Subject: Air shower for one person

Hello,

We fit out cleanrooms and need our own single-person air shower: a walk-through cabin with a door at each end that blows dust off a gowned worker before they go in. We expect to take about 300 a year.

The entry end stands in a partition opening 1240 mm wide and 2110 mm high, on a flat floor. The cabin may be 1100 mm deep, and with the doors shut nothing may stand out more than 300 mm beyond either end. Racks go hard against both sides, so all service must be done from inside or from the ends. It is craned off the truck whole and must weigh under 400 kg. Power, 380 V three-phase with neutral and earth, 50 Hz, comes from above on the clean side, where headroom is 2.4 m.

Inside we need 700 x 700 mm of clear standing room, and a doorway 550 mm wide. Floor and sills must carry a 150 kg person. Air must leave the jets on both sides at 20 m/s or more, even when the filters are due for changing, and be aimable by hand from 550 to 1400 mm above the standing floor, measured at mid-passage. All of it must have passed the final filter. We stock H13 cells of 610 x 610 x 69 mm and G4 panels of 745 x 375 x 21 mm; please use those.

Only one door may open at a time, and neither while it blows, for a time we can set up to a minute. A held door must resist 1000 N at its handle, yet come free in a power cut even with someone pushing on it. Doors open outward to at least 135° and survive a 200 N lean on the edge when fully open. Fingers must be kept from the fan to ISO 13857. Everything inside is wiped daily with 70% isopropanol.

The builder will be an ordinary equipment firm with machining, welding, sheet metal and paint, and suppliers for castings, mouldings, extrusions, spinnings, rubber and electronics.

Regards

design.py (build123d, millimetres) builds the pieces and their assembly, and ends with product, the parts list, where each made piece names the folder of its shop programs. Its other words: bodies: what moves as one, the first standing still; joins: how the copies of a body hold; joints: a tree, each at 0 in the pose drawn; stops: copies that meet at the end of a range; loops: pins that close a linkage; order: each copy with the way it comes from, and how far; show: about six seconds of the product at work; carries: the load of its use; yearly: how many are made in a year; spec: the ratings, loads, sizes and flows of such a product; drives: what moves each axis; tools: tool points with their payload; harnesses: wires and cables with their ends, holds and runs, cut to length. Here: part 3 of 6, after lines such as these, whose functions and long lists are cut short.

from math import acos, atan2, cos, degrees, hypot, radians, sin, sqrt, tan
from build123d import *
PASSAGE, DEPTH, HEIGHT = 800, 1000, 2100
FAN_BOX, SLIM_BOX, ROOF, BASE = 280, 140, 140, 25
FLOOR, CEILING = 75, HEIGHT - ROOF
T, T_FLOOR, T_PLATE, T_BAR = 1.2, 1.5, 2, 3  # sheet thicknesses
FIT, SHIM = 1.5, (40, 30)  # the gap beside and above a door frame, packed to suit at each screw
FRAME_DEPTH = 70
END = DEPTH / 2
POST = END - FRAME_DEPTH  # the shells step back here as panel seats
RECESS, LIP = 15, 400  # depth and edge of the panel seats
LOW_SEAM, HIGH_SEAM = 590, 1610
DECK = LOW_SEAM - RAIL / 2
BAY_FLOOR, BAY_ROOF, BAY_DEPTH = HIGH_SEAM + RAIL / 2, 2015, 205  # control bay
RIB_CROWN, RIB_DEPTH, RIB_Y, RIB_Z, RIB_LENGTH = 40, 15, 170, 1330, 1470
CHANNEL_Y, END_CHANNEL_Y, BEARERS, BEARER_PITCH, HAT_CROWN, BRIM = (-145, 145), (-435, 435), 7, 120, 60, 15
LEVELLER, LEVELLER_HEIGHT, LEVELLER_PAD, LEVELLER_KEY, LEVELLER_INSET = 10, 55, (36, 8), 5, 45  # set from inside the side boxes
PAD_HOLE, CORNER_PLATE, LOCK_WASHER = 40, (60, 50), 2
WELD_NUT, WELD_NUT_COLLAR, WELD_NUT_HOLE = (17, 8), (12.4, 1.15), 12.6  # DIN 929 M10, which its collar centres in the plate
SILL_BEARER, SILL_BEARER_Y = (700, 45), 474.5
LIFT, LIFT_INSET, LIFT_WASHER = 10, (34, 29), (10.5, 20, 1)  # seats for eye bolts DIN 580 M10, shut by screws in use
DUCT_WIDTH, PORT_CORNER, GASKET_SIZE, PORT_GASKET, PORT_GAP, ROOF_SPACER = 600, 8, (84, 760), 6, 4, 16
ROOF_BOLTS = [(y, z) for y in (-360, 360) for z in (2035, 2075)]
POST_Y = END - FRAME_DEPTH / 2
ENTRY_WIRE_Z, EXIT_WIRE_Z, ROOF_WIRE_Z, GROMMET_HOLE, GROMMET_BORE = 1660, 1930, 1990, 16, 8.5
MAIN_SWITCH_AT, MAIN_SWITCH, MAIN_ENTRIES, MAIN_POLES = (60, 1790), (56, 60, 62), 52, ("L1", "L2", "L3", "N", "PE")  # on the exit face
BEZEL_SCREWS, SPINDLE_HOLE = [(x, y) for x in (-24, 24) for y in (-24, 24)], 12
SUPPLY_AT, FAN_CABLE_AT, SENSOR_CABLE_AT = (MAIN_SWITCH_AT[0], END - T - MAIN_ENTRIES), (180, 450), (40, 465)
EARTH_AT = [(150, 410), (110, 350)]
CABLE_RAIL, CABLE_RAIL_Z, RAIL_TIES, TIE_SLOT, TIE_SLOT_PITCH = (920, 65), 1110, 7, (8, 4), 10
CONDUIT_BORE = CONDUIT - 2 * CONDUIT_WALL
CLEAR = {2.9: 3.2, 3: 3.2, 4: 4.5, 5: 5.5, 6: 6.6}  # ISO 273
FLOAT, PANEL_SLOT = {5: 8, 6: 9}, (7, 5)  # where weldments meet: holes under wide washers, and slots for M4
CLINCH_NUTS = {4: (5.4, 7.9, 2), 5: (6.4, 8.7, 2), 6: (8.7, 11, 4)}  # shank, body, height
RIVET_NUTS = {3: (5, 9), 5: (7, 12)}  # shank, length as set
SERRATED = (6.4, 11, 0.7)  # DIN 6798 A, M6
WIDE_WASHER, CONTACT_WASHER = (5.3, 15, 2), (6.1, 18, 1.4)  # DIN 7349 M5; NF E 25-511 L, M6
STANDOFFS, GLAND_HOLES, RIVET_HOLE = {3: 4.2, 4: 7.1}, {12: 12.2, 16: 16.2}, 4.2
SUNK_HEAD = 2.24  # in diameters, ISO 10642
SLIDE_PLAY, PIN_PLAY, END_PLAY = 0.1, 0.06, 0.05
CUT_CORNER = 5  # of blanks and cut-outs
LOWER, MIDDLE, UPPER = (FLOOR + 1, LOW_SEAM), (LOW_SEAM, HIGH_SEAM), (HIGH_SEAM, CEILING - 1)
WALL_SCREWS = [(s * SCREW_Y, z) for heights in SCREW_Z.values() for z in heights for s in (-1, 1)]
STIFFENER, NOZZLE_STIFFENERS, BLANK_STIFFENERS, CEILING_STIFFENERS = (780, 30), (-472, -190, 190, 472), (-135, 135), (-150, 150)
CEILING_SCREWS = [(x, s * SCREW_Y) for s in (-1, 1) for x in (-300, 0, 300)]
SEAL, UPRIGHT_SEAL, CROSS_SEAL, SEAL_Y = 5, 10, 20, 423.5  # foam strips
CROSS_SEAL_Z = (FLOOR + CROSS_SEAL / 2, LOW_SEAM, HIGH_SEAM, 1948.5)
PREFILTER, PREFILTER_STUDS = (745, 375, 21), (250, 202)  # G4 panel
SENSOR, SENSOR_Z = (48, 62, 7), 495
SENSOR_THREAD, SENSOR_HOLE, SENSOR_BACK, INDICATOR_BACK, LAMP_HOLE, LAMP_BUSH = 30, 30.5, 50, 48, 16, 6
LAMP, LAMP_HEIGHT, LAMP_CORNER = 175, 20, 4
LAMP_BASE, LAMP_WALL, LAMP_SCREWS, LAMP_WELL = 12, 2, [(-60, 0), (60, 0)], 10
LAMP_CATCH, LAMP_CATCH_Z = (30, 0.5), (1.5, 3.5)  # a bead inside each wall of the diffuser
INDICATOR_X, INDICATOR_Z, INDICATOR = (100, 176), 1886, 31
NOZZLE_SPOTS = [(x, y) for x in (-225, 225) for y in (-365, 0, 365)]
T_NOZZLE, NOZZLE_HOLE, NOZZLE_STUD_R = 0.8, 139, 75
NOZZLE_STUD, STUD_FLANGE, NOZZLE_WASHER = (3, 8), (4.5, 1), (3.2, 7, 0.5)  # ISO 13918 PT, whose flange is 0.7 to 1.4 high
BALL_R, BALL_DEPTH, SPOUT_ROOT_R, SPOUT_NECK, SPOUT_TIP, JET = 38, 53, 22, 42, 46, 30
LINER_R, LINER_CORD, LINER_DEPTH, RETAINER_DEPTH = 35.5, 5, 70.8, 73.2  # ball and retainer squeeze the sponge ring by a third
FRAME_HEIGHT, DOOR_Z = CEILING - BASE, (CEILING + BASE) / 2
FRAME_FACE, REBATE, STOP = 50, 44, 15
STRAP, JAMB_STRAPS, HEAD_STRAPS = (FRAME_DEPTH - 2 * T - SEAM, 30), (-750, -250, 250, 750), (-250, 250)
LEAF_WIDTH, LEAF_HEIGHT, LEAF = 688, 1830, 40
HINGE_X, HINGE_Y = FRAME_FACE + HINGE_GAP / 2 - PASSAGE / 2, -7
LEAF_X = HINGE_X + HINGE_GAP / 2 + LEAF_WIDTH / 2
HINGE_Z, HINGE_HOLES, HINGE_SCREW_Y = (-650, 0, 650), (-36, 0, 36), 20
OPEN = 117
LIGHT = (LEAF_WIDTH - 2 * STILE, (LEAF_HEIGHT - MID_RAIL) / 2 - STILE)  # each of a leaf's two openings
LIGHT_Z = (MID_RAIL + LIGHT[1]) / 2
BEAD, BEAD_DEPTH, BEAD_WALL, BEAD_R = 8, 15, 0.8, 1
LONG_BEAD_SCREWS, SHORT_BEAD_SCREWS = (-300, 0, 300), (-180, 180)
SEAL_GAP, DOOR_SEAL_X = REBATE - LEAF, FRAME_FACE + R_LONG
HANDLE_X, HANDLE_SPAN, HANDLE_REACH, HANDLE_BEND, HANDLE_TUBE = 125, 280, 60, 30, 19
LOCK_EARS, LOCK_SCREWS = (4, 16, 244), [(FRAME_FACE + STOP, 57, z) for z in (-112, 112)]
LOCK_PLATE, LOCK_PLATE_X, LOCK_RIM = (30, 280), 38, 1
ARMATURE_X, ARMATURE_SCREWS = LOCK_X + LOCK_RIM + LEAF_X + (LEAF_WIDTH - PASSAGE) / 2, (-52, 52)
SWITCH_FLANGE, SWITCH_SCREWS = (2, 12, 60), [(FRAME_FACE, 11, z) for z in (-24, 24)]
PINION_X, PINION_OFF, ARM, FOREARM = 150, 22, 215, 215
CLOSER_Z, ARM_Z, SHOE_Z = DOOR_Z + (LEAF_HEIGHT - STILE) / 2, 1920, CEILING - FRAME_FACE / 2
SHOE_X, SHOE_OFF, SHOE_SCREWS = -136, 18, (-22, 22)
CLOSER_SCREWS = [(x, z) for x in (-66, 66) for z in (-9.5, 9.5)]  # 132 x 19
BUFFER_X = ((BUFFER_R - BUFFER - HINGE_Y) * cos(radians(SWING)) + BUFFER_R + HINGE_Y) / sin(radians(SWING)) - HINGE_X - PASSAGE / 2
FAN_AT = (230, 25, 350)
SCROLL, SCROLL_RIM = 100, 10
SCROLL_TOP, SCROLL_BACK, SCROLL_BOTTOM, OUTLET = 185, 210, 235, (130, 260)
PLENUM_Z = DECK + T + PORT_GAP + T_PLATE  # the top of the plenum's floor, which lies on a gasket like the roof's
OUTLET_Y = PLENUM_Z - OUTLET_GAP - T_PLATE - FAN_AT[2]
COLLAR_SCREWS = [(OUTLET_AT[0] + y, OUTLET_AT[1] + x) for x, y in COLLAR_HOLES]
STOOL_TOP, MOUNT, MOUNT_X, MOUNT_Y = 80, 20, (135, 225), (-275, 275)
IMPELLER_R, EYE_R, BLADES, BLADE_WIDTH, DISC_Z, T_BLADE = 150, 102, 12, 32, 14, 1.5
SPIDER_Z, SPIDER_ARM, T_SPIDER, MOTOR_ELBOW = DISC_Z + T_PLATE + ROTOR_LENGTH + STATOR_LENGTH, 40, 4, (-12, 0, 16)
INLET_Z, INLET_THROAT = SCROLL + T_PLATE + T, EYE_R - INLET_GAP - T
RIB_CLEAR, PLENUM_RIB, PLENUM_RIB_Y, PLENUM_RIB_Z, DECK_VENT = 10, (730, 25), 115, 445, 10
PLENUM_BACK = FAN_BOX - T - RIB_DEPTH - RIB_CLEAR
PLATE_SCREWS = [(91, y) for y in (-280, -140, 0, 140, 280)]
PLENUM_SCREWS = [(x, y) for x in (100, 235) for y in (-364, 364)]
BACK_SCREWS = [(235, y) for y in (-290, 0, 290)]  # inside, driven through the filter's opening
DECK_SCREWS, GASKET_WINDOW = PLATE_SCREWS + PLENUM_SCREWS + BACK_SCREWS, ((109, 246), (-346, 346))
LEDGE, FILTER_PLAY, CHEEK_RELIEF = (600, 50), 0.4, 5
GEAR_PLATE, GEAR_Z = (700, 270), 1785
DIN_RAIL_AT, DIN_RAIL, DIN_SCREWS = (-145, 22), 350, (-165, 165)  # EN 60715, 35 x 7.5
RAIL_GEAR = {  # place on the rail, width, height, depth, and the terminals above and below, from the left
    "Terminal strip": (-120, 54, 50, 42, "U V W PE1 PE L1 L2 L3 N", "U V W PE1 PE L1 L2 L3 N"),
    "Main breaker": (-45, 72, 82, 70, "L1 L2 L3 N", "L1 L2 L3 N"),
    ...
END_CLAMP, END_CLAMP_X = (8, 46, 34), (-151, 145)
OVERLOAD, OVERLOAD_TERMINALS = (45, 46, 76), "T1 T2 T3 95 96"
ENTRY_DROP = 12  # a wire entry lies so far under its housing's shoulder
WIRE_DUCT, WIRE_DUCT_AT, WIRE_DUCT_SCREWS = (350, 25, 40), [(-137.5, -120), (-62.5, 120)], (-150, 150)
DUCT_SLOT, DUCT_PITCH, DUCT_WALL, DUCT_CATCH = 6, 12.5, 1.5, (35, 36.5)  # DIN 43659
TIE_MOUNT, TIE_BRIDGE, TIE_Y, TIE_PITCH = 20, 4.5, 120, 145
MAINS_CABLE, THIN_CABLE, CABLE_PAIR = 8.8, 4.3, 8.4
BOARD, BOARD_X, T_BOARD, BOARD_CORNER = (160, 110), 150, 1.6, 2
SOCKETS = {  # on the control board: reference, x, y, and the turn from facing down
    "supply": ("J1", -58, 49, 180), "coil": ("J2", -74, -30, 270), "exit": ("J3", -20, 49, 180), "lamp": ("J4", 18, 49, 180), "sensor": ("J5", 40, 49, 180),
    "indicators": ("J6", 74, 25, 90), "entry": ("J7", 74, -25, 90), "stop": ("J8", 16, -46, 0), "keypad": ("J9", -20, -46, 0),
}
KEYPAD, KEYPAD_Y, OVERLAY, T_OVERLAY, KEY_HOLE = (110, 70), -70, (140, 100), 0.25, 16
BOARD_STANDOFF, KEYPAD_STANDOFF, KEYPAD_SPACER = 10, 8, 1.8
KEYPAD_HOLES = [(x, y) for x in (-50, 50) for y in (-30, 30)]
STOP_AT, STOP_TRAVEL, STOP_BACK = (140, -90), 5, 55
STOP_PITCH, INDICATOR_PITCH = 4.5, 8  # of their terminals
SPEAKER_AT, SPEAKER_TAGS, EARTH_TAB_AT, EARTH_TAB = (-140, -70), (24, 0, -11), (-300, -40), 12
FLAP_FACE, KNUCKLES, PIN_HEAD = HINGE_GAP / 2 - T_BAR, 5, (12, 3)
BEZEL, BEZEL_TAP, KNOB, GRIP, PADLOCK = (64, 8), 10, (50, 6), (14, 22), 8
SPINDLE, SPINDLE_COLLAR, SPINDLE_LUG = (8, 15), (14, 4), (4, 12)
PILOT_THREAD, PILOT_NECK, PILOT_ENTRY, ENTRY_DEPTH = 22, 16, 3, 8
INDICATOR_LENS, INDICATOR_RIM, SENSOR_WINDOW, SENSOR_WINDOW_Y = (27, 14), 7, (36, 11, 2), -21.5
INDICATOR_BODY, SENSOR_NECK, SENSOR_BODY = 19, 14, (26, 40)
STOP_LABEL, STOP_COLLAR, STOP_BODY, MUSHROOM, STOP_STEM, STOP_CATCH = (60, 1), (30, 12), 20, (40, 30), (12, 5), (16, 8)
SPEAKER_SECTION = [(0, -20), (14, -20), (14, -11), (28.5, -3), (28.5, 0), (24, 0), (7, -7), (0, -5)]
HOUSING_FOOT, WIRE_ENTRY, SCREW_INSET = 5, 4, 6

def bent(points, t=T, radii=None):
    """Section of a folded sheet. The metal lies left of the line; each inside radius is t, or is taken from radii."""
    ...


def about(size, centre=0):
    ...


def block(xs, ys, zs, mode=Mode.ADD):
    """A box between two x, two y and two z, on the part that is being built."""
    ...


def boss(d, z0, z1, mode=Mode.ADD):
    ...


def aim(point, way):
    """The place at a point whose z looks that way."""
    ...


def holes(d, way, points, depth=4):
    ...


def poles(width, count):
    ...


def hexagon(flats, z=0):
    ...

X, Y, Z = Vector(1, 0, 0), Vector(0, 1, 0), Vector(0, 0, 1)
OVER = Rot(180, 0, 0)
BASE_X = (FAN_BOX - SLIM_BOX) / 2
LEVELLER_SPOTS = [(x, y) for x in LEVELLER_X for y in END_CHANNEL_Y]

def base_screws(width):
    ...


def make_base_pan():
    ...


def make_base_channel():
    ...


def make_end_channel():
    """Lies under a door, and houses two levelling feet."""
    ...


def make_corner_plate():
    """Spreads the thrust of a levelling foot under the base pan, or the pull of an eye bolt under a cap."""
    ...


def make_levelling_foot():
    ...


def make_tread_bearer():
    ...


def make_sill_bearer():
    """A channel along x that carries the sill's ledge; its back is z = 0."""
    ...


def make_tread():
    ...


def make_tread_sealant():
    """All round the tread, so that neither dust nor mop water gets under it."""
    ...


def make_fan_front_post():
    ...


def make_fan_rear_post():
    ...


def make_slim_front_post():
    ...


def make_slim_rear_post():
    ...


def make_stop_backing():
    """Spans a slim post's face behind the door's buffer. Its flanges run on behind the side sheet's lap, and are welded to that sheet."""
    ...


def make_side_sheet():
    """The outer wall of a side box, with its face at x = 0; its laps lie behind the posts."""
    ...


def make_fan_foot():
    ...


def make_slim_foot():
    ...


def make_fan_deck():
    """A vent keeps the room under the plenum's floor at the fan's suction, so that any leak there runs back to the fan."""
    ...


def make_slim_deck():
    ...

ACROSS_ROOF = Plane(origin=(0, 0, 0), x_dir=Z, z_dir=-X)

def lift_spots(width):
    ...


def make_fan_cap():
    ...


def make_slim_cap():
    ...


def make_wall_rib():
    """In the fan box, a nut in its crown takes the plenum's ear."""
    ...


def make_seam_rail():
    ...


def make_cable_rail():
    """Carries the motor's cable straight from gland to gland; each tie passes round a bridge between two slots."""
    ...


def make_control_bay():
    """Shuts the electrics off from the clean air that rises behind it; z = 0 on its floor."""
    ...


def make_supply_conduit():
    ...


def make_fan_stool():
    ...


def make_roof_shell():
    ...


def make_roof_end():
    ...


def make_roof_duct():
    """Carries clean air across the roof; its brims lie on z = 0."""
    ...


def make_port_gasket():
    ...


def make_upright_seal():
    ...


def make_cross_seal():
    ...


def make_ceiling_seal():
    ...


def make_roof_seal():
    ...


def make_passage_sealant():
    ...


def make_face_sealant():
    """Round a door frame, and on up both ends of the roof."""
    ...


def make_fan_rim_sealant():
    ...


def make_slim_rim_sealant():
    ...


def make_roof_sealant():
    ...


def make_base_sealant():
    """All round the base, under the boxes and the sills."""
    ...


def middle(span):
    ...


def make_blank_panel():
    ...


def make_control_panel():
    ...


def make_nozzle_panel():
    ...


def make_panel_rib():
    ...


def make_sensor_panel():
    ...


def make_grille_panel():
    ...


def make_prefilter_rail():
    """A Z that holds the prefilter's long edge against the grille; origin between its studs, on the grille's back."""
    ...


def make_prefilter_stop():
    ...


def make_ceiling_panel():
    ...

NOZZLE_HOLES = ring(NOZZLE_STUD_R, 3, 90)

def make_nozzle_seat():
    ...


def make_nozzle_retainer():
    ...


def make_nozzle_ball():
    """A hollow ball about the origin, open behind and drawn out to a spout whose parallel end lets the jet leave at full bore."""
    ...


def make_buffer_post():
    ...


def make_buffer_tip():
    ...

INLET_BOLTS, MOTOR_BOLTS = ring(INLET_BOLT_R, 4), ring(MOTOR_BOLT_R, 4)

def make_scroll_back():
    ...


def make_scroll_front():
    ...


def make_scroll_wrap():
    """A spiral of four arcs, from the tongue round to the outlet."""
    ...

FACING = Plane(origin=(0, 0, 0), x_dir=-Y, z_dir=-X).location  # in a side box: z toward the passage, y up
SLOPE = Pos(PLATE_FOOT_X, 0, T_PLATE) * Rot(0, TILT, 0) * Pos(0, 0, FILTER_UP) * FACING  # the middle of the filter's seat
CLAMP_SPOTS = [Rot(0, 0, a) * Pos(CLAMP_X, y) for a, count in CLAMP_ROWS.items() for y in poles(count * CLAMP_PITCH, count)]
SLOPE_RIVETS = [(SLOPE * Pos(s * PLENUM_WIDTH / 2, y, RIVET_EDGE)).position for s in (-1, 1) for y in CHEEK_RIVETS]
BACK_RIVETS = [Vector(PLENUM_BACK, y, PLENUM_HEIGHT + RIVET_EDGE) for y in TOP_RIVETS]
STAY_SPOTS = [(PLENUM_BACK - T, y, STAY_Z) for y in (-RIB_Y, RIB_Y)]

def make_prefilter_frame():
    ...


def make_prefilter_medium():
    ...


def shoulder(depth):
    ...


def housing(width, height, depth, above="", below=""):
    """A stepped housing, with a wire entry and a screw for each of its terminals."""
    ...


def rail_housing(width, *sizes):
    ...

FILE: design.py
def rail_unit(name):
    _, width, _, depth, *_ = RAIL_GEAR[name]
    with BuildPart() as part:
        add(rail_housing(*RAIL_GEAR[name][1:]))
        if "breaker" in name:
            block((3 - width / 2, width / 2 - 3), (2, 9), (depth, depth + 9))
    return part.part


def make_end_clamp():
    return rail_housing(*END_CLAMP)


def make_terminal_strip():
    return rail_unit("Terminal strip")


def make_main_breaker():
    return rail_unit("Main breaker")


def make_main_switch():
    """Its mounting face is z = 0; the supply enters above, and leaves below."""
    width, height, depth = MAIN_SWITCH
    with BuildPart() as part:
        block(about(width), about(height), (-depth, 0))
        holes(WIRE_ENTRY, Y, [(x, y, -MAIN_ENTRIES) for x in poles(width, len(MAIN_POLES)) for y in about(height)], ENTRY_DEPTH)
        holes(4, Z, BEZEL_SCREWS, BEZEL_TAP)
        holes(SPINDLE[0] + SLIDE_PLAY, Z, [(0, 0)], SPINDLE[1])
    return part.part


def make_switch_bezel():
    """A quadrant in its back stops the handle at on and at off."""
    (across, high), (collar, deep), (lug, reach) = BEZEL, SPINDLE_COLLAR, SPINDLE_LUG
    with BuildPart() as part:
        with BuildSketch():
            RectangleRounded(across, across, CUT_CORNER)
        extrude(amount=high)
        Hole((SPINDLE[0] + SLIDE_PLAY) / 2)
        boss(collar + 1, 0, deep, Mode.SUBTRACT)
        block((-reach - 1, lug / 2), (-lug / 2, reach + 1), (0, deep), Mode.SUBTRACT)
        holes(CLEAR[4], Z, BEZEL_SCREWS, high)
    return part.part


def make_switch_handle():
    """Drawn at on. The flat of its spindle isn't drawn"""
    (collar, deep), (lug, reach), face = SPINDLE_COLLAR, SPINDLE_LUG, BEZEL[1] + KNOB[1]
    with BuildPart() as part:
        boss(KNOB[0], BEZEL[1] + END_PLAY, face)
        with BuildSketch(Plane.XY.offset(face)):
            SlotOverall(KNOB[0] - 2, GRIP[0], 90)
        extrude(amount=GRIP[1])
        holes(PADLOCK, X, [(0, KNOB[0] / 4, face + GRIP[1] / 2)], GRIP[0])
        boss(SPINDLE[0], -SPINDLE[1], face)
        boss(collar, deep / 4, deep - END_PLAY)
        block(about(lug), (0, reach), (deep / 4, deep - END_PLAY))
    return part.part


def relay_hook():
    """The T by which the overload relay hangs in the contactor; y = 0 where they meet."""
    with BuildPart() as part:
        block((-4, 4), (0, 3), (5, 15))
        block((-9, 9), (3, 6), (5, 15))
    return part.part


def make_contactor():
    with BuildPart() as part:
        add(rail_unit("Contactor"))
        add(Pos(0, -RAIL_GEAR["Contactor"][2] / 2) * relay_hook(), mode=Mode.SUBTRACT)
    return part.part


def make_overload_relay():
    """Hangs under the contactor, with its three pins in the load terminals."""
    width, height, depth = OVERLOAD
    with BuildPart() as part:
        add(housing(*OVERLOAD, below=OVERLOAD_TERMINALS))
        add(Pos(0, height / 2) * relay_hook())
        with Locations(*(aim((x, height / 2, shoulder(RAIL_GEAR["Contactor"][3]) - ENTRY_DROP), Y) for x in poles(width, 5)[:3])):
            boss(4, 0, 7)
        for x, d, high in ((-10, 14, 2), (12, 8, 6)):  # current dial and reset button
            with Locations((x, 0)):
                boss(d, depth, depth + high)
    return part.part


def make_control_breaker():
    return rail_unit("Control breaker")


def make_power_supply():
    return rail_unit("Power supply")


def make_wire_duct():
    length, width, height = WIRE_DUCT
    along = about(length)
    with BuildPart() as part:
        block(along, (-width / 2, width / 2), (0, height))
        block(along, (DUCT_WALL - width / 2, width / 2 - DUCT_WALL), (1, height), Mode.SUBTRACT)
        for s in (-1, 1):
            block(along, (s * width, s * (width / 2 - 0.5)), DUCT_CATCH, Mode.SUBTRACT)
        with Locations((0, 0, height)), GridLocations(DUCT_PITCH, 0, round(length / DUCT_PITCH) - 1, 1):
            Box(DUCT_SLOT, width, 2 * (height - 8), mode=Mode.SUBTRACT)
        holes(CLEAR[4], Z, [(x, 0) for x in WIRE_DUCT_SCREWS])
    return part.part


def make_duct_cover():
    length, width, height = WIRE_DUCT
    along = about(length)
    with BuildPart() as part:
        block(along, (-1 - width / 2, width / 2 + 1), (DUCT_CATCH[0], height + 1))
        block(along, (-width / 2, width / 2), (DUCT_CATCH[1], height), Mode.SUBTRACT)
        block(along, (0.5 - width / 2, width / 2 - 0.5), DUCT_CATCH, Mode.SUBTRACT)
    return part.part


def make_tie_mount():
    """The cable lies along x on the bridge, and its tie passes under it."""
    with BuildPart() as part:
        with BuildSketch():
            RectangleRounded(TIE_MOUNT, TIE_MOUNT, 2)
        extrude(amount=1.5)
        block((-5, 5), (-4, 4), (0, TIE_BRIDGE))
        block((-2.5, 2.5), (-4, 4), (1.5, TIE_BRIDGE - 1.2), Mode.SUBTRACT)
    return part.part


def make_earth_tab():
    """A blade 6.3 x 0.8 to DIN 46244, on a foot that takes two spot welds."""
    with BuildPart() as part:
        extrude(Plane.YZ * bent([(-16, 0), (0.4, 0), (0.4, EARTH_TAB)], 0.8), 6.3 / 2, both=True)
    return part.part


def lamp_outline(inset=0):
    with BuildSketch() as outline:
        RectangleRounded(LAMP - 2 * inset, LAMP - 2 * inset, LAMP_CORNER - inset)
    return outline.sketch


def lamp_catches():
    (long, deep), (low, high), face = LAMP_CATCH, LAMP_CATCH_Z, LAMP / 2 - LAMP_WALL
    with BuildPart() as part:
        for plane in (Plane.XZ, Plane.YZ):
            with BuildSketch(plane):
                Polygon((face, low), (face, high), (face - deep, high - deep), align=None)
                mirror(about=Plane.YZ)
            extrude(amount=long / 2, both=True)
    return part.part


def make_lamp_body():
    """Screwed on from below. Its plug follows it down through the ceiling's hole, so that it is changed with the panel in place."""
    with BuildPart() as part:
        extrude(lamp_outline(LAMP_WALL), LAMP_BASE)
        boss(LAMP_HOLE - 1, -LAMP_BUSH, 0)  # bush for its lead
        with Locations(*((x, y, LAMP_BASE) for x, y in LAMP_SCREWS)):
            CounterBoreHole(CLEAR[4] / 2, LAMP_WELL / 2, LAMP_BASE - LAMP_WALL)
        add(lamp_catches(), mode=Mode.SUBTRACT)
    return part.part


def make_lamp_diffuser():
    """An opal cap that snaps over the body, and shines from its face and its sides."""
    with BuildPart() as part:
        extrude(lamp_outline(), LAMP_HEIGHT)
        fillet(part.edges().group_by(Axis.Z)[-1], LAMP_WALL)
        extrude(lamp_outline(LAMP_WALL), LAMP_HEIGHT - LAMP_WALL, mode=Mode.SUBTRACT)
        add(lamp_catches())
    return part.part


def make_indicator():
    with BuildPart() as part:
        boss(INDICATOR_LENS[0], 0, INDICATOR_LENS[1])
        fillet(part.edges().sort_by(Axis.Z)[-1], 5)
        boss(INDICATOR, 0, INDICATOR_RIM)
        boss(PILOT_THREAD, -PILOT_NECK, 0)
        boss(INDICATOR_BODY, -INDICATOR_BACK, -PILOT_NECK)
        holes(PILOT_ENTRY, Z, [(x, 0, -INDICATOR_BACK) for x in about(INDICATOR_PITCH)], ENTRY_DEPTH)
    return part.part


def make_sensor_window():
    with BuildPart() as part:
        with Locations((0, SENSOR_WINDOW_Y, SENSOR[2] - SENSOR_WINDOW[2] / 2)):
            Box(*SENSOR_WINDOW)
    return part.part


def make_sensor():
    with BuildPart() as part:
        with BuildSketch():
            RectangleRounded(*SENSOR[:2], 4)
        extrude(amount=SENSOR[2])
        fillet(part.edges().group_by(Axis.Z)[-1], 2)
        add(make_sensor_window(), mode=Mode.SUBTRACT)
        boss(SENSOR_THREAD, -SENSOR_NECK, 0)
        boss(SENSOR_BODY[0], -SENSOR_BODY[1], -SENSOR_NECK)
        boss(12, -SENSOR_BACK, -SENSOR_NECK)  # M12 socket, IEC 61076-2-101
    return part.part


def make_stop_body():
    with BuildPart() as part:
        for d, high in (STOP_LABEL, STOP_COLLAR):
            boss(d, 0, high)
        boss(PILOT_THREAD, -PILOT_NECK, 0)
        boss(STOP_BODY, -STOP_BACK, -PILOT_NECK)
        holes(PILOT_ENTRY, Z, [(x, 0, -STOP_BACK) for x in poles(4 * STOP_PITCH, 4)], ENTRY_DEPTH)
        boss(STOP_CATCH[0] + SLIDE_PLAY, -STOP_CATCH[1] - STOP_TRAVEL, -STOP_STEM[1], Mode.SUBTRACT)
        boss(STOP_STEM[0] + SLIDE_PLAY, -STOP_STEM[1], STOP_COLLAR[1], Mode.SUBTRACT)
    return part.part


def make_stop_button():
    with BuildPart() as part:
        boss(MUSHROOM[0], STOP_COLLAR[1] + STOP_TRAVEL, MUSHROOM[1])
        fillet(part.edges().sort_by(Axis.Z)[-1], 7)
        boss(STOP_STEM[0], -STOP_STEM[1], STOP_COLLAR[1] + STOP_TRAVEL)
        boss(STOP_CATCH[0], -STOP_CATCH[1], -STOP_STEM[1])
    return part.part


def make_speaker():
    with BuildPart() as part:
        with BuildSketch(Plane.XZ):
            Polygon(*SPEAKER_SECTION, align=None)
        revolve(axis=Axis.Z)
        block((0, SPEAKER_TAGS[0]), about(14), about(2, SPEAKER_TAGS[2]))
    return part.part


def make_grommet():
    """Its tapered lip is pushed through the sheet and springs out behind it."""
    flange, lip, thick = GROMMET_HOLE + 4, GROMMET_HOLE + 1.5, 1.5
    with BuildPart() as part:
        boss(lip, -thick, 0)
        chamfer(part.edges().sort_by(Axis.Z)[0], 1)
        boss(GROMMET_HOLE, 0, T)
        boss(flange, T, T + thick)
        Hole(GROMMET_BORE / 2)
    return part.part


def make_conduit_bush():
    flange, thick, length, bore, grip = 18, 3, 15, 9, 0.4
    with BuildPart() as part:
        boss(flange, -thick, 0)
        boss(CONDUIT_BORE + grip, 0, length)
        chamfer(part.edges().sort_by(Axis.Z)[-1], 1)
        Hole(bore / 2)
    return part.part


def make_gland(d):
    flats, dome, high, cable = {12: (15, 16.7, 22, 4.5), 16: (19, 21.2, 25, 9)}[d]
    with BuildPart() as part:
        boss(dome, 5.5, high)
        chamfer(part.edges().sort_by(Axis.Z)[-1], 2.5)
        boss(0.8 * flats, 3.5, 5.5)
        extrude(hexagon(flats), 3.5)
        boss(d, -8, 0)
        Hole(cable / 2)
    return part.part


# ======== Standard parts

def make_cap_screw(d, length):
    with BuildPart() as part:
        boss({5: 8.5, 6: 10}[d], 0, d)
        chamfer(part.edges().sort_by(Axis.Z)[-1], 0.5)
        boss(d, -length, 0)
        extrude(hexagon(d - 1, d / 2), d, mode=Mode.SUBTRACT)
    return part.part


def make_button_screw(d, length):
    rim = {4: 3.8, 10: 8.75}[d]
    with BuildPart() as part:
        with BuildSketch(Plane.XZ):
            with BuildLine():
                Polyline((0.4 * d, 0.55 * d), (0, 0.55 * d), (0, -length), (d / 2, -length), (d / 2, 0), (rim, 0), (rim, 0.08 * d))
                RadiusArc((rim, 0.08 * d), (0.4 * d, 0.55 * d), -1.1 * d)
            make_face()
        revolve(axis=Axis.Z)
        extrude(hexagon(0.62 * d, 0.2 * d), d, mode=Mode.SUBTRACT)
    return part.part


def make_pan_screw(d, length):
    across, high = {2.9: (5.5, 2.4), 3: (5.6, 2.4), 4: (8, 3.1), 4.2: (8, 3.5), 5: (9.5, 3.7)}[d]
    with BuildPart() as part:
        boss(across, 0, high)
        fillet(part.edges().sort_by(Axis.Z)[-1], high / 2)
        boss(d, -length, 0)
        with Locations((0, 0, high)):
            Box(d, d / 5, high, mode=Mode.SUBTRACT)
            Box(d / 5, d, high, mode=Mode.SUBTRACT)
    return part.part


def make_sunk_screw(d, length):
    head, key = SUNK_HEAD * d / 2, {3: 2, 4: 2.5, 5: 3}[d]
    with BuildPart() as part:
        with BuildSketch(Plane.XZ):
            Polygon((0, 0), (0, -length), (d / 2, -length), (d / 2, d / 2 - head), (head, 0), align=None)
        revolve(axis=Axis.Z)
        extrude(hexagon(key), -0.4 * d, mode=Mode.SUBTRACT)
    return part.part


def make_set_screw():
    with BuildPart() as part:
        boss(3, -4, 0)
        chamfer(part.edges().sort_by(Axis.Z)[0], 0.35)
        extrude(hexagon(1.5, -1.5), 2, mode=Mode.SUBTRACT)
    return part.part


def make_nut(d, flats, high):
    with BuildPart() as part:
        extrude(hexagon(flats), high)
        Hole(d / 2)
    return part.part


def make_weld_nut():
    """As welded, with its projections melted down; the plate's face is z = 0."""
    (flats, high), (across, collar) = WELD_NUT, WELD_NUT_COLLAR
    with BuildPart() as part:
        extrude(hexagon(flats), high - collar)
        boss(across, -collar, 0)
        Hole(LEVELLER / 2)
    return part.part


def make_knurled_nut():
    with BuildPart() as part:
        boss(8, 0, 5.2)
        boss(16, 5.2, 9.2)
        Hole(2)
    return part.part


def make_sleeve(bore, outside, length):
    """A washer or a standoff."""
    with BuildPart() as part:
        boss(outside, 0, length)
        Hole(bore / 2)
    return part.part


def make_frame_shim():
    with BuildPart() as part:
        Box(FIT, *SHIM, align=(Align.MAX, Align.CENTER, Align.CENTER))
        holes(FLOAT[5], X, [(0, 0, 0)])
        block((-FIT, 0), (0, SHIM[0]), about(FLOAT[5]), Mode.SUBTRACT)
    return part.part


def make_clinch_nut(d):
    shank, across, high = CLINCH_NUTS[d]
    with BuildPart() as part:
        boss(across, 0, high)
        boss(shank, -0.9, 0)
        Hole(d / 2)
    return part.part


def make_rivet_nut(d):
    """Without its thin head, its knurl and the bulge behind the sheet"""
    shank, length = RIVET_NUTS[d]
    with BuildPart() as part:
        boss(shank, -length, 0)
        CounterSinkHole(d / 2, d / 2 + 0.3, counter_sink_angle=90)
    return part.part


def make_stud(d, length):
    with BuildPart() as part:
        boss(d, 0, length)
        chamfer(part.edges().sort_by(Axis.Z)[-1], d / 10)
    return part.part


def make_nozzle_stud():
    with BuildPart() as part:
        add(make_stud(*NOZZLE_STUD))
        boss(STUD_FLANGE[0], 0, STUD_FLANGE[1])
    return part.part


def make_rivet():
    half = (T + T_PLATE) / 2
    with BuildPart() as part:
        with BuildSketch(Plane.XZ):
            with BuildLine():
                Polyline((0, 2.4), (0, -half), (2, -half), (2, 0), (3.5, 0))
                TangentArc((0, 2.4), (3.5, 0), tangent=X)
            make_face()
        revolve(axis=Axis.Z)
        mirror(about=Plane.XY.offset(-half))
    return part.part


def make_nozzle_liner():
    with BuildPart() as part:
        Torus(LINER_R, LINER_CORD / 2)
    return part.part


# ======== Places

FAN_SIDE, SLIM_SIDE = SIDES = [Pos(PASSAGE / 2, 0, 0), Rot(0, 0, 180) * Pos(PASSAGE / 2, 0, 0)]
BOXES = [(FAN_SIDE, FAN_BOX), (SLIM_SIDE, SLIM_BOX)]


def wall(side, span):
    return side * Pos(0, 0, middle(span)) * FACING


def edge(k, width, height):
    """The place of a member of a rectangle in a door: 0 on the hinge side, 1 above, 2 on the lock side, 3 below."""
    return Rot(0, 90 * k, 0) * Pos(-(height if k % 2 else width) / 2, 0, 0)


def jamb(k):
    return edge(k, PASSAGE, FRAME_HEIGHT)


def leaf_edge(k):
    return edge(k, LEAF_WIDTH, LEAF_HEIGHT)


def linkage(pinion, shoe, hand):
    """The places of a closer's main arm and forearm, with the elbow away from the hinge."""
    a, b = pinion.position, shoe.position
    span = hypot(b.X - a.X, b.Y - a.Y)
    turn = atan2(b.Y - a.Y, b.X - a.X) - hand * acos((ARM**2 + span**2 - FOREARM**2) / (2 * ARM * span))
    x, y = a.X + ARM * cos(turn), a.Y + ARM * sin(turn)
    return Pos(a) * Rot(0, 0, degrees(turn)), Pos(x, y, SHOE_Z) * Rot(0, 0, degrees(atan2(b.Y - y, b.X - x)))


LEVELLERS = [Pos(BASE_X + x, y) for x, y in LEVELLER_SPOTS]
UNDER_BASE = Pos(0, 0, BASE - T_FLOOR) * OVER
MOTOR_RAIL = FAN_SIDE * Plane(origin=(FAN_CABLE_AT[0] + MAINS_CABLE / 2, END - T, CABLE_RAIL_Z), x_dir=Z, z_dir=-Y).location
ROOF_ENDS = [side * Pos(-PORT_GAP, 0, CEILING) * ACROSS_ROOF.location for side in SIDES]
UNDER_ROOF = Pos(0, 0, CEILING) * OVER

NOZZLES = [wall(side, MIDDLE) * Pos(*spot) for side in SIDES for spot in NOZZLE_SPOTS]
NOZZLE_STUDS = [nozzle * Pos(*spot) * OVER for nozzle in NOZZLES for spot in NOZZLE_HOLES]
PANEL_FIXINGS = [side * Pos(0, y, z) * FACING for side in SIDES for y, z in WALL_SCREWS] + [UNDER_ROOF * Pos(*spot) for spot in CEILING_SCREWS]
RIBBED = [*((wall(side, MIDDLE), NOZZLE_STIFFENERS) for side in SIDES), (wall(SLIM_SIDE, UPPER), BLANK_STIFFENERS), (UNDER_ROOF * Rot(0, 0, 90), CEILING_STIFFENERS)]
PANEL_RIBS = [face * Pos(0, y, -T) * OVER * Rot(0, 0, 180 * (y > 0)) for face, spots in RIBBED for y in spots]
BACKINGS = [SLIM_SIDE * Plane(origin=(0, s * (END - T), DOOR_Z), x_dir=X, z_dir=Y * -s).location for s in (1, -1)]
BUFFERS = [backing * Pos(BUFFER_X, 0, -T) * OVER for backing in BACKINGS]
LIFTS = [side * Pos(x, y, HEIGHT) for side, width in BOXES for x, y in lift_spots(width)]
ISOLATOR = FAN_SIDE * Plane(origin=(MAIN_SWITCH_AT[0], END, MAIN_SWITCH_AT[1]), x_dir=-X, z_dir=Y).location
GRILLE, CONTROLS = wall(FAN_SIDE, LOWER), wall(FAN_SIDE, UPPER)
PREFILTER_RAILS = [GRILLE * Rot(0, 0, a) * Pos(0, PREFILTER_STUDS[1], -T) for a in (0, 180)]
RAIL_STUDS = [rail * Pos(s * PREFILTER_STUDS[0], 0, T) * OVER for rail in PREFILTER_RAILS for s in (-1, 1)]
LAMP_FIXINGS = [UNDER_ROOF * Pos(*spot) for spot in LAMP_SCREWS]
EYE = SLIM_SIDE * Pos(0, 0, SENSOR_Z) * FACING
KEYPAD_PLACE, STOP_PLACE = CONTROLS * Pos(0, KEYPAD_Y), CONTROLS * Pos(*STOP_AT)
KEYPAD_FIXINGS = [KEYPAD_PLACE * Pos(*spot) * OVER for spot in KEYPAD_HOLES]
GEAR = FAN_SIDE * Pos(BAY_DEPTH + T - RECESS - T_PLATE, 0, GEAR_Z) * FACING
GEAR_RAIL, CONTROLLER = GEAR * Pos(*DIN_RAIL_AT), GEAR * Pos(BOARD_X, 0, BOARD_STANDOFF - T_PLATE)
ON_RAIL = {name: GEAR_RAIL * Pos(sizes[0], 0) for name, sizes in RAIL_GEAR.items()}
ON_RAIL["Overload relay"] = ON_RAIL["Contactor"] * Pos(0, -(RAIL_GEAR["Contactor"][2] + OVERLOAD[1]) / 2)
INDICATORS = [FAN_SIDE * aim((x, s * END, INDICATOR_Z), Y * s) for s in (-1, 1) for x in INDICATOR_X]
FAN_GLANDS = [FAN_SIDE * Pos(*FAN_CABLE_AT, z) for z in (DECK + T, BAY_FLOOR)]
SENSOR_GLANDS = [SLIM_SIDE * Pos(*SENSOR_CABLE_AT, DECK + T), SLIM_SIDE * aim((T, POST_Y, ROOF_WIRE_Z), X)]
GROMMETS = [FAN_SIDE * aim((0, y, z), X) for y, z in ((-POST_Y, ENTRY_WIRE_Z), (POST_Y, EXIT_WIRE_Z), (-POST_Y, ROOF_WIRE_Z))]
SUPPLY_GLAND, CONDUIT_FOOT = (FAN_SIDE * Pos(*SUPPLY_AT, z) for z in (HEIGHT, BAY_ROOF))
EARTHS = [FAN_SIDE * Pos(*spot, BAY_FLOOR) for spot in EARTH_AT]
SPEAKER, PANEL_EARTH = CONTROLS * Pos(*SPEAKER_AT, -T), CONTROLS * Pos(*EARTH_TAB_AT, -T) * OVER
ROOF_FIXINGS = [side * aim((-PORT_GAP - T, y, z), -X) for side in SIDES for y, z in ROOF_BOLTS]

FAN = FAN_SIDE * Pos(*FAN_AT) * FACING
FAN_OUTLET = FAN * Pos(middle(OUTLET), OUTLET_Y, SCROLL / 2) * Rot(-90, 0, 0)
MOUNTS = [FAN_SIDE * Pos(x, y, STOOL_TOP) for y in MOUNT_Y for x in MOUNT_X]
IMPELLER_FIXINGS, MOTOR_FIXINGS = ([FAN * Pos(x, y) * seat for x, y in MOTOR_BOLTS] for seat in (Pos(0, 0, DISC_Z) * OVER, Pos(0, 0, SPIDER_Z + T_SPIDER)))
SPIDER_FIXINGS, MOUNT_FIXINGS = [FAN * Pos(x, y, INLET_Z + T_SPIDER) for x, y in INLET_BOLTS], [mount * Pos(0, 0, MOUNT + T_PLATE) for mount in MOUNTS]
ON_SERRATED = Pos(0, 0, SERRATED[2])
ON_DECK = FAN_SIDE * Pos(0, 0, PLENUM_Z)
DECK_FIXINGS = [ON_DECK * Pos(x, y, t) for spots, t in ((PLATE_SCREWS, T_PLATE), (PLENUM_SCREWS, T), (BACK_SCREWS, 0)) for x, y in spots]
COLLAR_FIXINGS, STAYS = [ON_DECK * Pos(*spot) for spot in COLLAR_SCREWS], [ON_DECK * aim(spot, -X) for spot in STAY_SPOTS]
PLENUM_RIBS = [ON_DECK * Plane(origin=(PLENUM_BACK - T, s * PLENUM_RIB_Y, PLENUM_RIB_Z), x_dir=Z * s, z_dir=-X).location for s in (-1, 1)]
UNDER_FLOOR, ON_WIDE_WASHER = Pos(0, 0, -T_PLATE) * OVER, Pos(0, 0, WIDE_WASHER[2])
RIMS = [Pos(0, 0, DECK), Pos(0, 0, HEIGHT) * OVER]
FILTER = ON_DECK * SLOPE
CLAMPS = [FILTER * spot for spot in CLAMP_SPOTS]
RIVETS = [ON_DECK * aim(p, (0, p.Y, 0)) for p in SLOPE_RIVETS] + [ON_DECK * aim(p, X) for p in BACK_RIVETS]

DOORS = [Pos(0, -END, DOOR_Z), Pos(0, END, DOOR_Z) * OVER]
DOOR_NAMES, TOPS, HANDS, ANGLES = ("Entry", "Exit"), (1, 3), (1, -1), (OPEN, 0)
UPRIGHT = [Location(), Rot(0, 180, 0)]  # turns what has a top back up on the exit door
PIVOTS = [door * Pos(HINGE_X, HINGE_Y) for door in DOORS]
SWUNG = [pivot * Rot(0, 0, -angle) for pivot, angle in zip(PIVOTS, ANGLES)]
LEAVES = [swung * Pos(LEAF_X - HINGE_X, -HINGE_Y) for swung in SWUNG]
LIGHTS = [leaf * Pos(0, 0, s * hand * LIGHT_Z) for leaf, hand in zip(LEAVES, HANDS) for s in (1, -1)]  # window, infill, window, infill
LONG_EDGES = [light * edge(k, *LIGHT) for light in LIGHTS for k in (0, 2)]
SHORT_EDGES = [light * edge(k, *LIGHT) for light in LIGHTS for k in (1, 3)]
BEAD_SCREWS = [light * edge(k, *LIGHT) * aim((BEAD, BEAD_DEPTH / 2, z), X)
               for light in LIGHTS for k in range(4) for z in (SHORT_BEAD_SCREWS if k % 2 else LONG_BEAD_SCREWS)]
STRAPS = [door * jamb(k) * Pos(FIT, FRAME_DEPTH / 2, z)
          for door, top in zip(DOORS, TOPS) for k, spots in ((0, JAMB_STRAPS), (2, JAMB_STRAPS), (top, HEAD_STRAPS)) for z in spots]
ON_STOP, BEHIND_STRAP = Pos(DOOR_SEAL_X, REBATE), aim((-FIT - T, 0, 0), -X)
FLAP_HOLES = [(HINGE_SCREW_Y - HINGE_Y, z + h) for z in HINGE_Z for h in HINGE_HOLES]
JAMB_SCREWS = [pivot * aim((-FLAP_FACE, y, z), X) for pivot in PIVOTS for y, z in FLAP_HOLES]
STILE_SCREWS = [swung * aim((FLAP_FACE, y, z), -X) for swung in SWUNG for y, z in FLAP_HOLES]
HANDLES = [leaf * Pos(HANDLE_X, 0) * up for leaf, up in zip(LEAVES, UPRIGHT)]
HANDLE_FEET = [handle * Pos(s * HANDLE_SPAN / 2, 0) for handle in HANDLES for s in (-1, 1)]
CLOSERS = [swung * Pos(PINION_X, -HINGE_Y - PINION_OFF) * up * Pos(0, 0, CLOSER_Z - DOOR_Z) for swung, up in zip(SWUNG, UPRIGHT)]
SHOES = [door * Pos(SHOE_X, -SHOE_OFF) * up * Pos(0, 0, SHOE_Z - DOOR_Z) for door, up in zip(DOORS, UPRIGHT)]
ARMS, FOREARMS = zip(*map(linkage, CLOSERS, SHOES, HANDS))
CLOSER_FIXINGS = [closer * aim((x, PINION_OFF, z), -Y) for closer in CLOSERS for x, z in CLOSER_SCREWS]
SHOE_FIXINGS = [shoe * aim((x, SHOE_OFF, 0), -Y) for shoe in SHOES for x in SHOE_SCREWS]
LOCK_JAMBS = [door * jamb(2) for door in DOORS]
LOCK_FIXINGS, SWITCH_FIXINGS = ([place * aim(spot, X) for place in LOCK_JAMBS for spot in spots] for spots in (LOCK_SCREWS, SWITCH_SCREWS))
LOCK_PLATES = [place * Pos(LOCK_PLATE_X, FRAME_DEPTH - T - T_BAR / 2) for place in LOCK_JAMBS]
ARMATURES = [leaf * leaf_edge(2) * Plane(origin=(ARMATURE_X, LEAF, 0), x_dir=Z, z_dir=Y).location for leaf in LEAVES]
ARMATURE_FIXINGS = [armature * Pos(x, 0) for armature in ARMATURES for x in ARMATURE_SCREWS]


def stuck(host, spot, normal, along):
    """A tie mount: the copy that carries it, and its place, with x the way that the cable runs."""
    return host, Plane(origin=spot, x_dir=along, z_dir=normal).location


def on_plate(x, y, turn):
    return "Gear plate-1", GEAR * Pos(x, y) * Rot(0, 0, turn)


def tie_row(start, count, sense=-1):
    return [start + sense * k * TIE_PITCH for k in range(count)]


def in_jamb(k):
    """Down the back of a lock jamb; under the last one, which sticks on the lock plate, both cables hang free."""
    seats = [("Lock jamb", T, z) for z in JAMB_TIES[k][:-1]] + [("Lock plate", T + T_BAR, JAMB_TIES[k][-1])]
    return [(f"{host}-{k + 1}", LOCK_JAMBS[k] * Plane(origin=(JAMB_TIE_X, FRAME_DEPTH - t, -HANDS[k] * z), x_dir=Z * HANDS[k], z_dir=-Y).location)
            for host, t, z in seats]


def on_bay(y, z, along):
    return stuck("Control bay-1", (PASSAGE / 2 + BAY_DEPTH, y, z), -X, along)


def under_bay_roof(x, y, along):
    return stuck("Control bay-1", (PASSAGE / 2 + x, y, BAY_ROOF), -Z, along)


BESIDE_SCREWS = 18
RETURN_X, CROSSING_Y = PASSAGE / 2 + T, POST_Y - BESIDE_SCREWS  # behind the door frames
BESIDE_BOARD, PAST_BOARD = BOARD_X - BOARD[0] / 2 - 20, BOARD_X + BOARD[0] / 2 + 70
JAMB_TIE_X, JAMB_TIES, SENSOR_TIES = 35, (tie_row(550, 4), tie_row(840, 6)), tie_row(1870, 9)
EXIT_TIES, ROOF_TIES, CROSSING_TIES = tie_row(-30, 4, 1), tie_row(-265, 2), tie_row(2 * TIE_PITCH, 5)
PAST_PLATE, OVER_PLATE, MOTOR_TIES, MOTOR_DROP, PANEL_TIES = 410, 1950, (1760, 1840), 280, ((110, -10), (230, -10))
SUPPLY_TIE_X, SUPPLY_DROP = 95, 253
LAMP_TIE_Y, DECK_TIE_Y, COIL_TIE_Y, ENTRY_TIE_Z, PILOT_TIE_Y, PILOT_TIES = -270, -350, 40, 1715, 395, (1850, 1960)
IN_ROOF = [stuck("Roof shell-1", (x, -CROSSING_Y, CEILING + T), Z, -X) for x in CROSSING_TIES]
TIES = {  # each way in the order that its cable takes
    "supply": [under_bay_roof(SUPPLY_TIE_X, SUPPLY_DROP, X), on_plate(-SUPPLY_DROP, TIE_Y, -90)],
    "motor": [*(on_bay(PAST_PLATE, z, Z) for z in MOTOR_TIES), on_bay((PAST_PLATE + MOTOR_DROP) / 2, OVER_PLATE, -Y), on_plate(-MOTOR_DROP, TIE_Y, -90)],
    "entry": [on_plate(PAST_BOARD, SOCKETS["entry"][2], 0), on_bay(-PAST_PLATE, ENTRY_TIE_Z, -Y - Z),
              stuck("Control bay-1", ((PASSAGE + BAY_DEPTH) / 2, -POST_Y, BAY_FLOOR), Z, -X), *in_jamb(0)],
    "exit": [on_plate(BOARD_X + SOCKETS["exit"][1], TIE_Y, 90), *(on_bay(y, ROOF_WIRE_Z, Y) for y in EXIT_TIES),
             under_bay_roof(BAY_DEPTH / 2, POST_Y, -X), *in_jamb(1)],
    "roof": [on_plate(BOARD_X + (SOCKETS["lamp"][1] + SOCKETS["sensor"][1]) / 2, TIE_Y, 90), *(on_bay(y, ROOF_WIRE_Z, -Y) for y in ROOF_TIES),
             under_bay_roof(BAY_DEPTH / 2, -POST_Y, -X), *IN_ROOF[:2]],
    "lamp": [stuck("Roof duct-1", (0, LAMP_TIE_Y, BAY_ROOF), -Z, Y)],
    "sensor": [*IN_ROOF[2:], *(stuck("Slim front post-1", (-RETURN_X, -CROSSING_Y, z), -X, -Z) for z in SENSOR_TIES),
               stuck("Slim deck-1", (-PASSAGE / 2 - SENSOR_CABLE_AT[0], DECK_TIE_Y, DECK), -Z, Y)],
    "coil": [on_plate(BESIDE_BOARD, COIL_TIE_Y, 90)],
    "indicators": [on_plate(PAST_BOARD, SOCKETS["indicators"][2], 0), on_bay(-PILOT_TIE_Y, PILOT_TIES[0], Z - Y), on_bay(-PILOT_TIE_Y, PILOT_TIES[1], Z + Y),
                   *(under_bay_roof(middle(INDICATOR_X), -y, Y) for y in CROSSING_TIES), on_bay(PILOT_TIE_Y, PILOT_TIES[1], Y - Z)],
    "panel": [("Control panel-1", CONTROLS * Pos(*spot, -T) * OVER) for spot in PANEL_TIES],
}
TIE_MOUNTS = [(name, host, place) for name, mounts in TIES.items() for host, place in mounts]


def at(places, piece, shift=Location()):
    return [place * shift * piece for place in places]


if __name__ == "__main__":
    assembly = Compound(children=[
        Pos(BASE_X, 0, BASE) * make_base_pan(),  # Base pan-1
        *at([Pos(BASE_X, y) for y in CHANNEL_Y], make_base_channel(), UNDER_BASE),  # Base channel
        *at([Pos(BASE_X, y) for y in END_CHANNEL_Y], make_end_channel(), UNDER_BASE),  # End channel
        *at([place * UNDER_BASE for place in LEVELLERS] + [place * Pos(0, 0, -T) * OVER for place in LIFTS], make_corner_plate()),  # Corner plate
        *at(LEVELLERS, make_weld_nut(), UNDER_BASE * Pos(0, 0, T_BAR)),  # Corner nut
        *at(LEVELLERS, make_levelling_foot()),  # Levelling foot
        *at(LEVELLERS, make_sleeve(10.5, 20, LOCK_WASHER), Pos(0, 0, BASE + T)),  # Foot washer
        *at(LEVELLERS, make_nut(LEVELLER, 16, 8.4), Pos(0, 0, BASE + T + LOCK_WASHER)),  # Foot nut
        *at([Pos(0, y, BASE) for y in poles(BEARERS * BEARER_PITCH, BEARERS)], make_tread_bearer()),  # Tread bearer
        Pos(0, 0, FLOOR) * make_tread(),  # Tread-1
        Pos(0, 0, FLOOR) * make_tread_sealant(),  # Tread sealant-1
        *at([Pos(0, s * SILL_BEARER_Y, BASE + FRAME_FACE - T) for s in (-1, 1)], make_sill_bearer(), OVER),  # Sill bearer
        *at([side * Pos(x, y, BASE + T) for side, width in BOXES for x, y in base_screws(width)], make_pan_screw(4.2, 13)),  # Base screw

        *at([side * Pos(width, 0, 0) for side, width in BOXES], make_side_sheet()),  # Side sheet
        *at(INDICATORS[0::2], make_indicator()),  # Green indicator
        *at(INDICATORS[1::2], make_indicator()),  # Orange indicator
        *at(INDICATORS + [STOP_PLACE], make_nut(PILOT_THREAD, 27, 7), Pos(0, 0, -T) * OVER),  # Pilot nut
        FAN_SIDE * make_fan_front_post(),  # Fan front post-1
        FAN_SIDE * make_fan_rear_post(),  # Fan rear post-1
        MOTOR_RAIL * make_cable_rail(),  # Cable rail-1
        FAN_SIDE * Pos(0, 0, BASE) * make_fan_foot(),  # Fan foot-1
        FAN_SIDE * Pos(0, 0, DECK) * make_fan_deck(),  # Fan deck-1
        FAN_SIDE * Pos(0, 0, BAY_FLOOR) * make_control_bay(),  # Control bay-1
        FAN_SIDE * Pos(*SUPPLY_AT, BAY_ROOF + T) * make_supply_conduit(),  # Supply conduit-1
        FAN_SIDE * Pos(0, 0, CEILING) * make_fan_cap(),  # Fan cap-1
        *at([FAN_SIDE * Pos(middle(MOUNT_X), y, BASE + T) for y in MOUNT_Y], make_fan_stool()),  # Fan stool
        *at(MOUNTS, make_clinch_nut(6), Pos(0, 0, -T_FLOOR) * OVER),  # Stool nut
        *at([FAN_SIDE * Pos(x, y, DECK) * OVER for x, y in DECK_SCREWS], make_clinch_nut(5)),  # Deck nut
        SLIM_SIDE * make_slim_front_post(),  # Slim front post-1
        SLIM_SIDE * make_slim_rear_post(),  # Slim rear post-1
        *at(BACKINGS, make_stop_backing()),  # Stop backing
        *at(BACKINGS, make_clinch_nut(6), Pos(BUFFER_X, 0, T_BAR)),  # Backing nut
        *at(BUFFERS, make_buffer_post()),  # Buffer post
        *at(BUFFERS, make_buffer_tip()),  # Buffer tip
        SLIM_SIDE * Pos(0, 0, BASE) * make_slim_foot(),  # Slim foot-1
        SLIM_SIDE * Pos(0, 0, DECK) * make_slim_deck(),  # Slim deck-1
        SLIM_SIDE * Pos(RECESS, 0, HIGH_SEAM) * make_seam_rail(),  # Seam rail-1
        SLIM_SIDE * Pos(0, 0, CEILING) * make_slim_cap(),  # Slim cap-1
        *at([side * Pos(width - T, s * RIB_Y, RIB_Z) * ACROSS_ROOF.location for side, width in BOXES for s in (-1, 1)], make_wall_rib()),  # Wall rib
        *at(STAYS, make_clinch_nut(5), Pos(0, 0, -RIB_CLEAR - 2 * T) * OVER),  # Rib nut
        *at([side * aim((T, y, z), X) for side in SIDES for y, z in ROOF_BOLTS], make_clinch_nut(6)),  # Cap nut
        *at(LIFTS, make_weld_nut(), Pos(0, 0, -T - T_BAR) * OVER),  # Lifting nut
        *at(LIFTS, make_sleeve(*LIFT_WASHER)),  # Blanking washer
        *at(LIFTS, make_button_screw(LIFT, 16), Pos(0, 0, LIFT_WASHER[2])),  # Blanking screw
        *at([FAN_SIDE * rim for rim in RIMS], make_fan_rim_sealant()),  # Fan rim sealant
        *at([SLIM_SIDE * rim for rim in RIMS], make_slim_rim_sealant()),  # Slim rim sealant

        Pos(0, 0, CEILING) * make_roof_shell(),  # Roof shell-1
        *at(ROOF_ENDS, make_roof_end()),  # Roof end
        Pos(0, 0, HEIGHT - T) * OVER * make_roof_duct(),  # Roof duct-1
        *at(ROOF_ENDS, make_port_gasket(), Pos(0, 0, -(PORT_GASKET + PORT_GAP) / 2)),  # Port gasket
        *at(ROOF_FIXINGS, make_sleeve(FLOAT[6], ROOF_SPACER, PORT_GAP), Pos(0, 0, -T - PORT_GAP)),  # Roof spacer
        *at(ROOF_FIXINGS, make_sleeve(*CONTACT_WASHER)),  # Roof washer
        *at(ROOF_FIXINGS, make_cap_screw(6, 14), Pos(0, 0, CONTACT_WASHER[2])),  # Roof bolt
        *at([Rot(0, 0, a) * Pos(0, -END) for a in (0, 180)], make_face_sealant()),  # Face sealant
        *at([Rot(0, 0, a) * Pos(0, POST) for a in (180, 0)], make_passage_sealant()),  # Passage sealant
        *at(SIDES, make_roof_sealant(), Pos(0, 0, HEIGHT)),  # Roof sealant
        Pos(BASE_X, 0, BASE) * make_base_sealant(),  # Base sealant-1

        *at([side * Pos(RECESS - SEAL / 2, s * SEAL_Y, (CROSS_SEAL_Z[0] + CROSS_SEAL_Z[-1]) / 2) for side in SIDES for s in (-1, 1)], make_upright_seal()),  # Upright seal
        *at([side * Pos(RECESS - SEAL / 2, 0, z) * Rot(90, 0, 0) for side in SIDES for z in CROSS_SEAL_Z], make_cross_seal()),  # Cross seal
        *at([side * Pos(-PORT_GAP / 2, 0, CEILING + RECESS - SEAL + CROSS_SEAL / 2) * Rot(90, 0, 0) for side in SIDES], make_roof_seal()),  # Roof seal
        *at([Pos(0, s * SEAL_Y, CEILING + RECESS - SEAL / 2) * Rot(0, 90, 0) for s in (-1, 1)], make_ceiling_seal()),  # Ceiling seal
        *at(PANEL_FIXINGS, make_sleeve(4, STANDOFFS[4], RECESS), Pos(0, 0, -RECESS - T)),  # Panel standoff
        *at(PANEL_FIXINGS, make_button_screw(4, 8)),  # Panel screw
        wall(SLIM_SIDE, UPPER) * make_blank_panel(),  # Blank panel-1
        wall(SLIM_SIDE, LOWER) * make_sensor_panel(),  # Sensor panel-1
        PANEL_EARTH * make_earth_tab(),  # Earth tab-1
        CONTROLS * make_control_panel(),  # Control panel-1
        GRILLE * make_grille_panel(),  # Grille panel-1
        UNDER_ROOF * make_ceiling_panel(),  # Ceiling panel-1
        *at([wall(side, MIDDLE) for side in SIDES], make_nozzle_panel()),  # Nozzle panel
        *at(PANEL_RIBS, make_panel_rib()),  # Panel rib
        *at(NOZZLES, make_nozzle_seat()),  # Nozzle seat
        *at(NOZZLES, make_nozzle_ball(), Pos(0, 0, -BALL_DEPTH)),  # Nozzle ball
        *at(NOZZLES, make_nozzle_liner(), Pos(0, 0, -LINER_DEPTH)),  # Nozzle liner
        *at(NOZZLES, make_nozzle_retainer()),  # Nozzle retainer
        *at(NOZZLE_STUDS, make_nozzle_stud()),  # Nozzle stud
        *at(NOZZLE_STUDS, make_sleeve(*NOZZLE_WASHER), Pos(0, 0, T + T_NOZZLE)),  # Nozzle washer
        *at(NOZZLE_STUDS, make_nut(3, 5.5, 2.4), Pos(0, 0, T + T_NOZZLE + NOZZLE_WASHER[2])),  # Nozzle nut

        GRILLE * Pos(0, 0, -T) * OVER * make_prefilter_frame(),  # Prefilter frame-1
        GRILLE * Pos(0, 0, -T) * OVER * make_prefilter_medium(),  # Prefilter medium-1
        *at(PREFILTER_RAILS, make_prefilter_rail()),  # Prefilter rail
        *at([GRILLE * OVER * Rot(0, 0, a) for a in (-90, 90)], make_prefilter_stop(), Pos(0, -PREFILTER[0] / 2 - FILTER_PLAY, T)),  # Prefilter stop
        *at(RAIL_STUDS, make_stud(4, 12)),  # Prefilter stud
        *at(RAIL_STUDS, make_knurled_nut(), Pos(0, 0, 2 * T)),  # Knurled nut

        FAN * Pos(0, 0, -T_PLATE) * make_scroll_back(),  # Scroll back-1
        FAN * make_scroll_wrap(),  # Scroll wrap-1
        FAN * Pos(0, 0, SCROLL) * make_scroll_front(),  # Scroll front-1
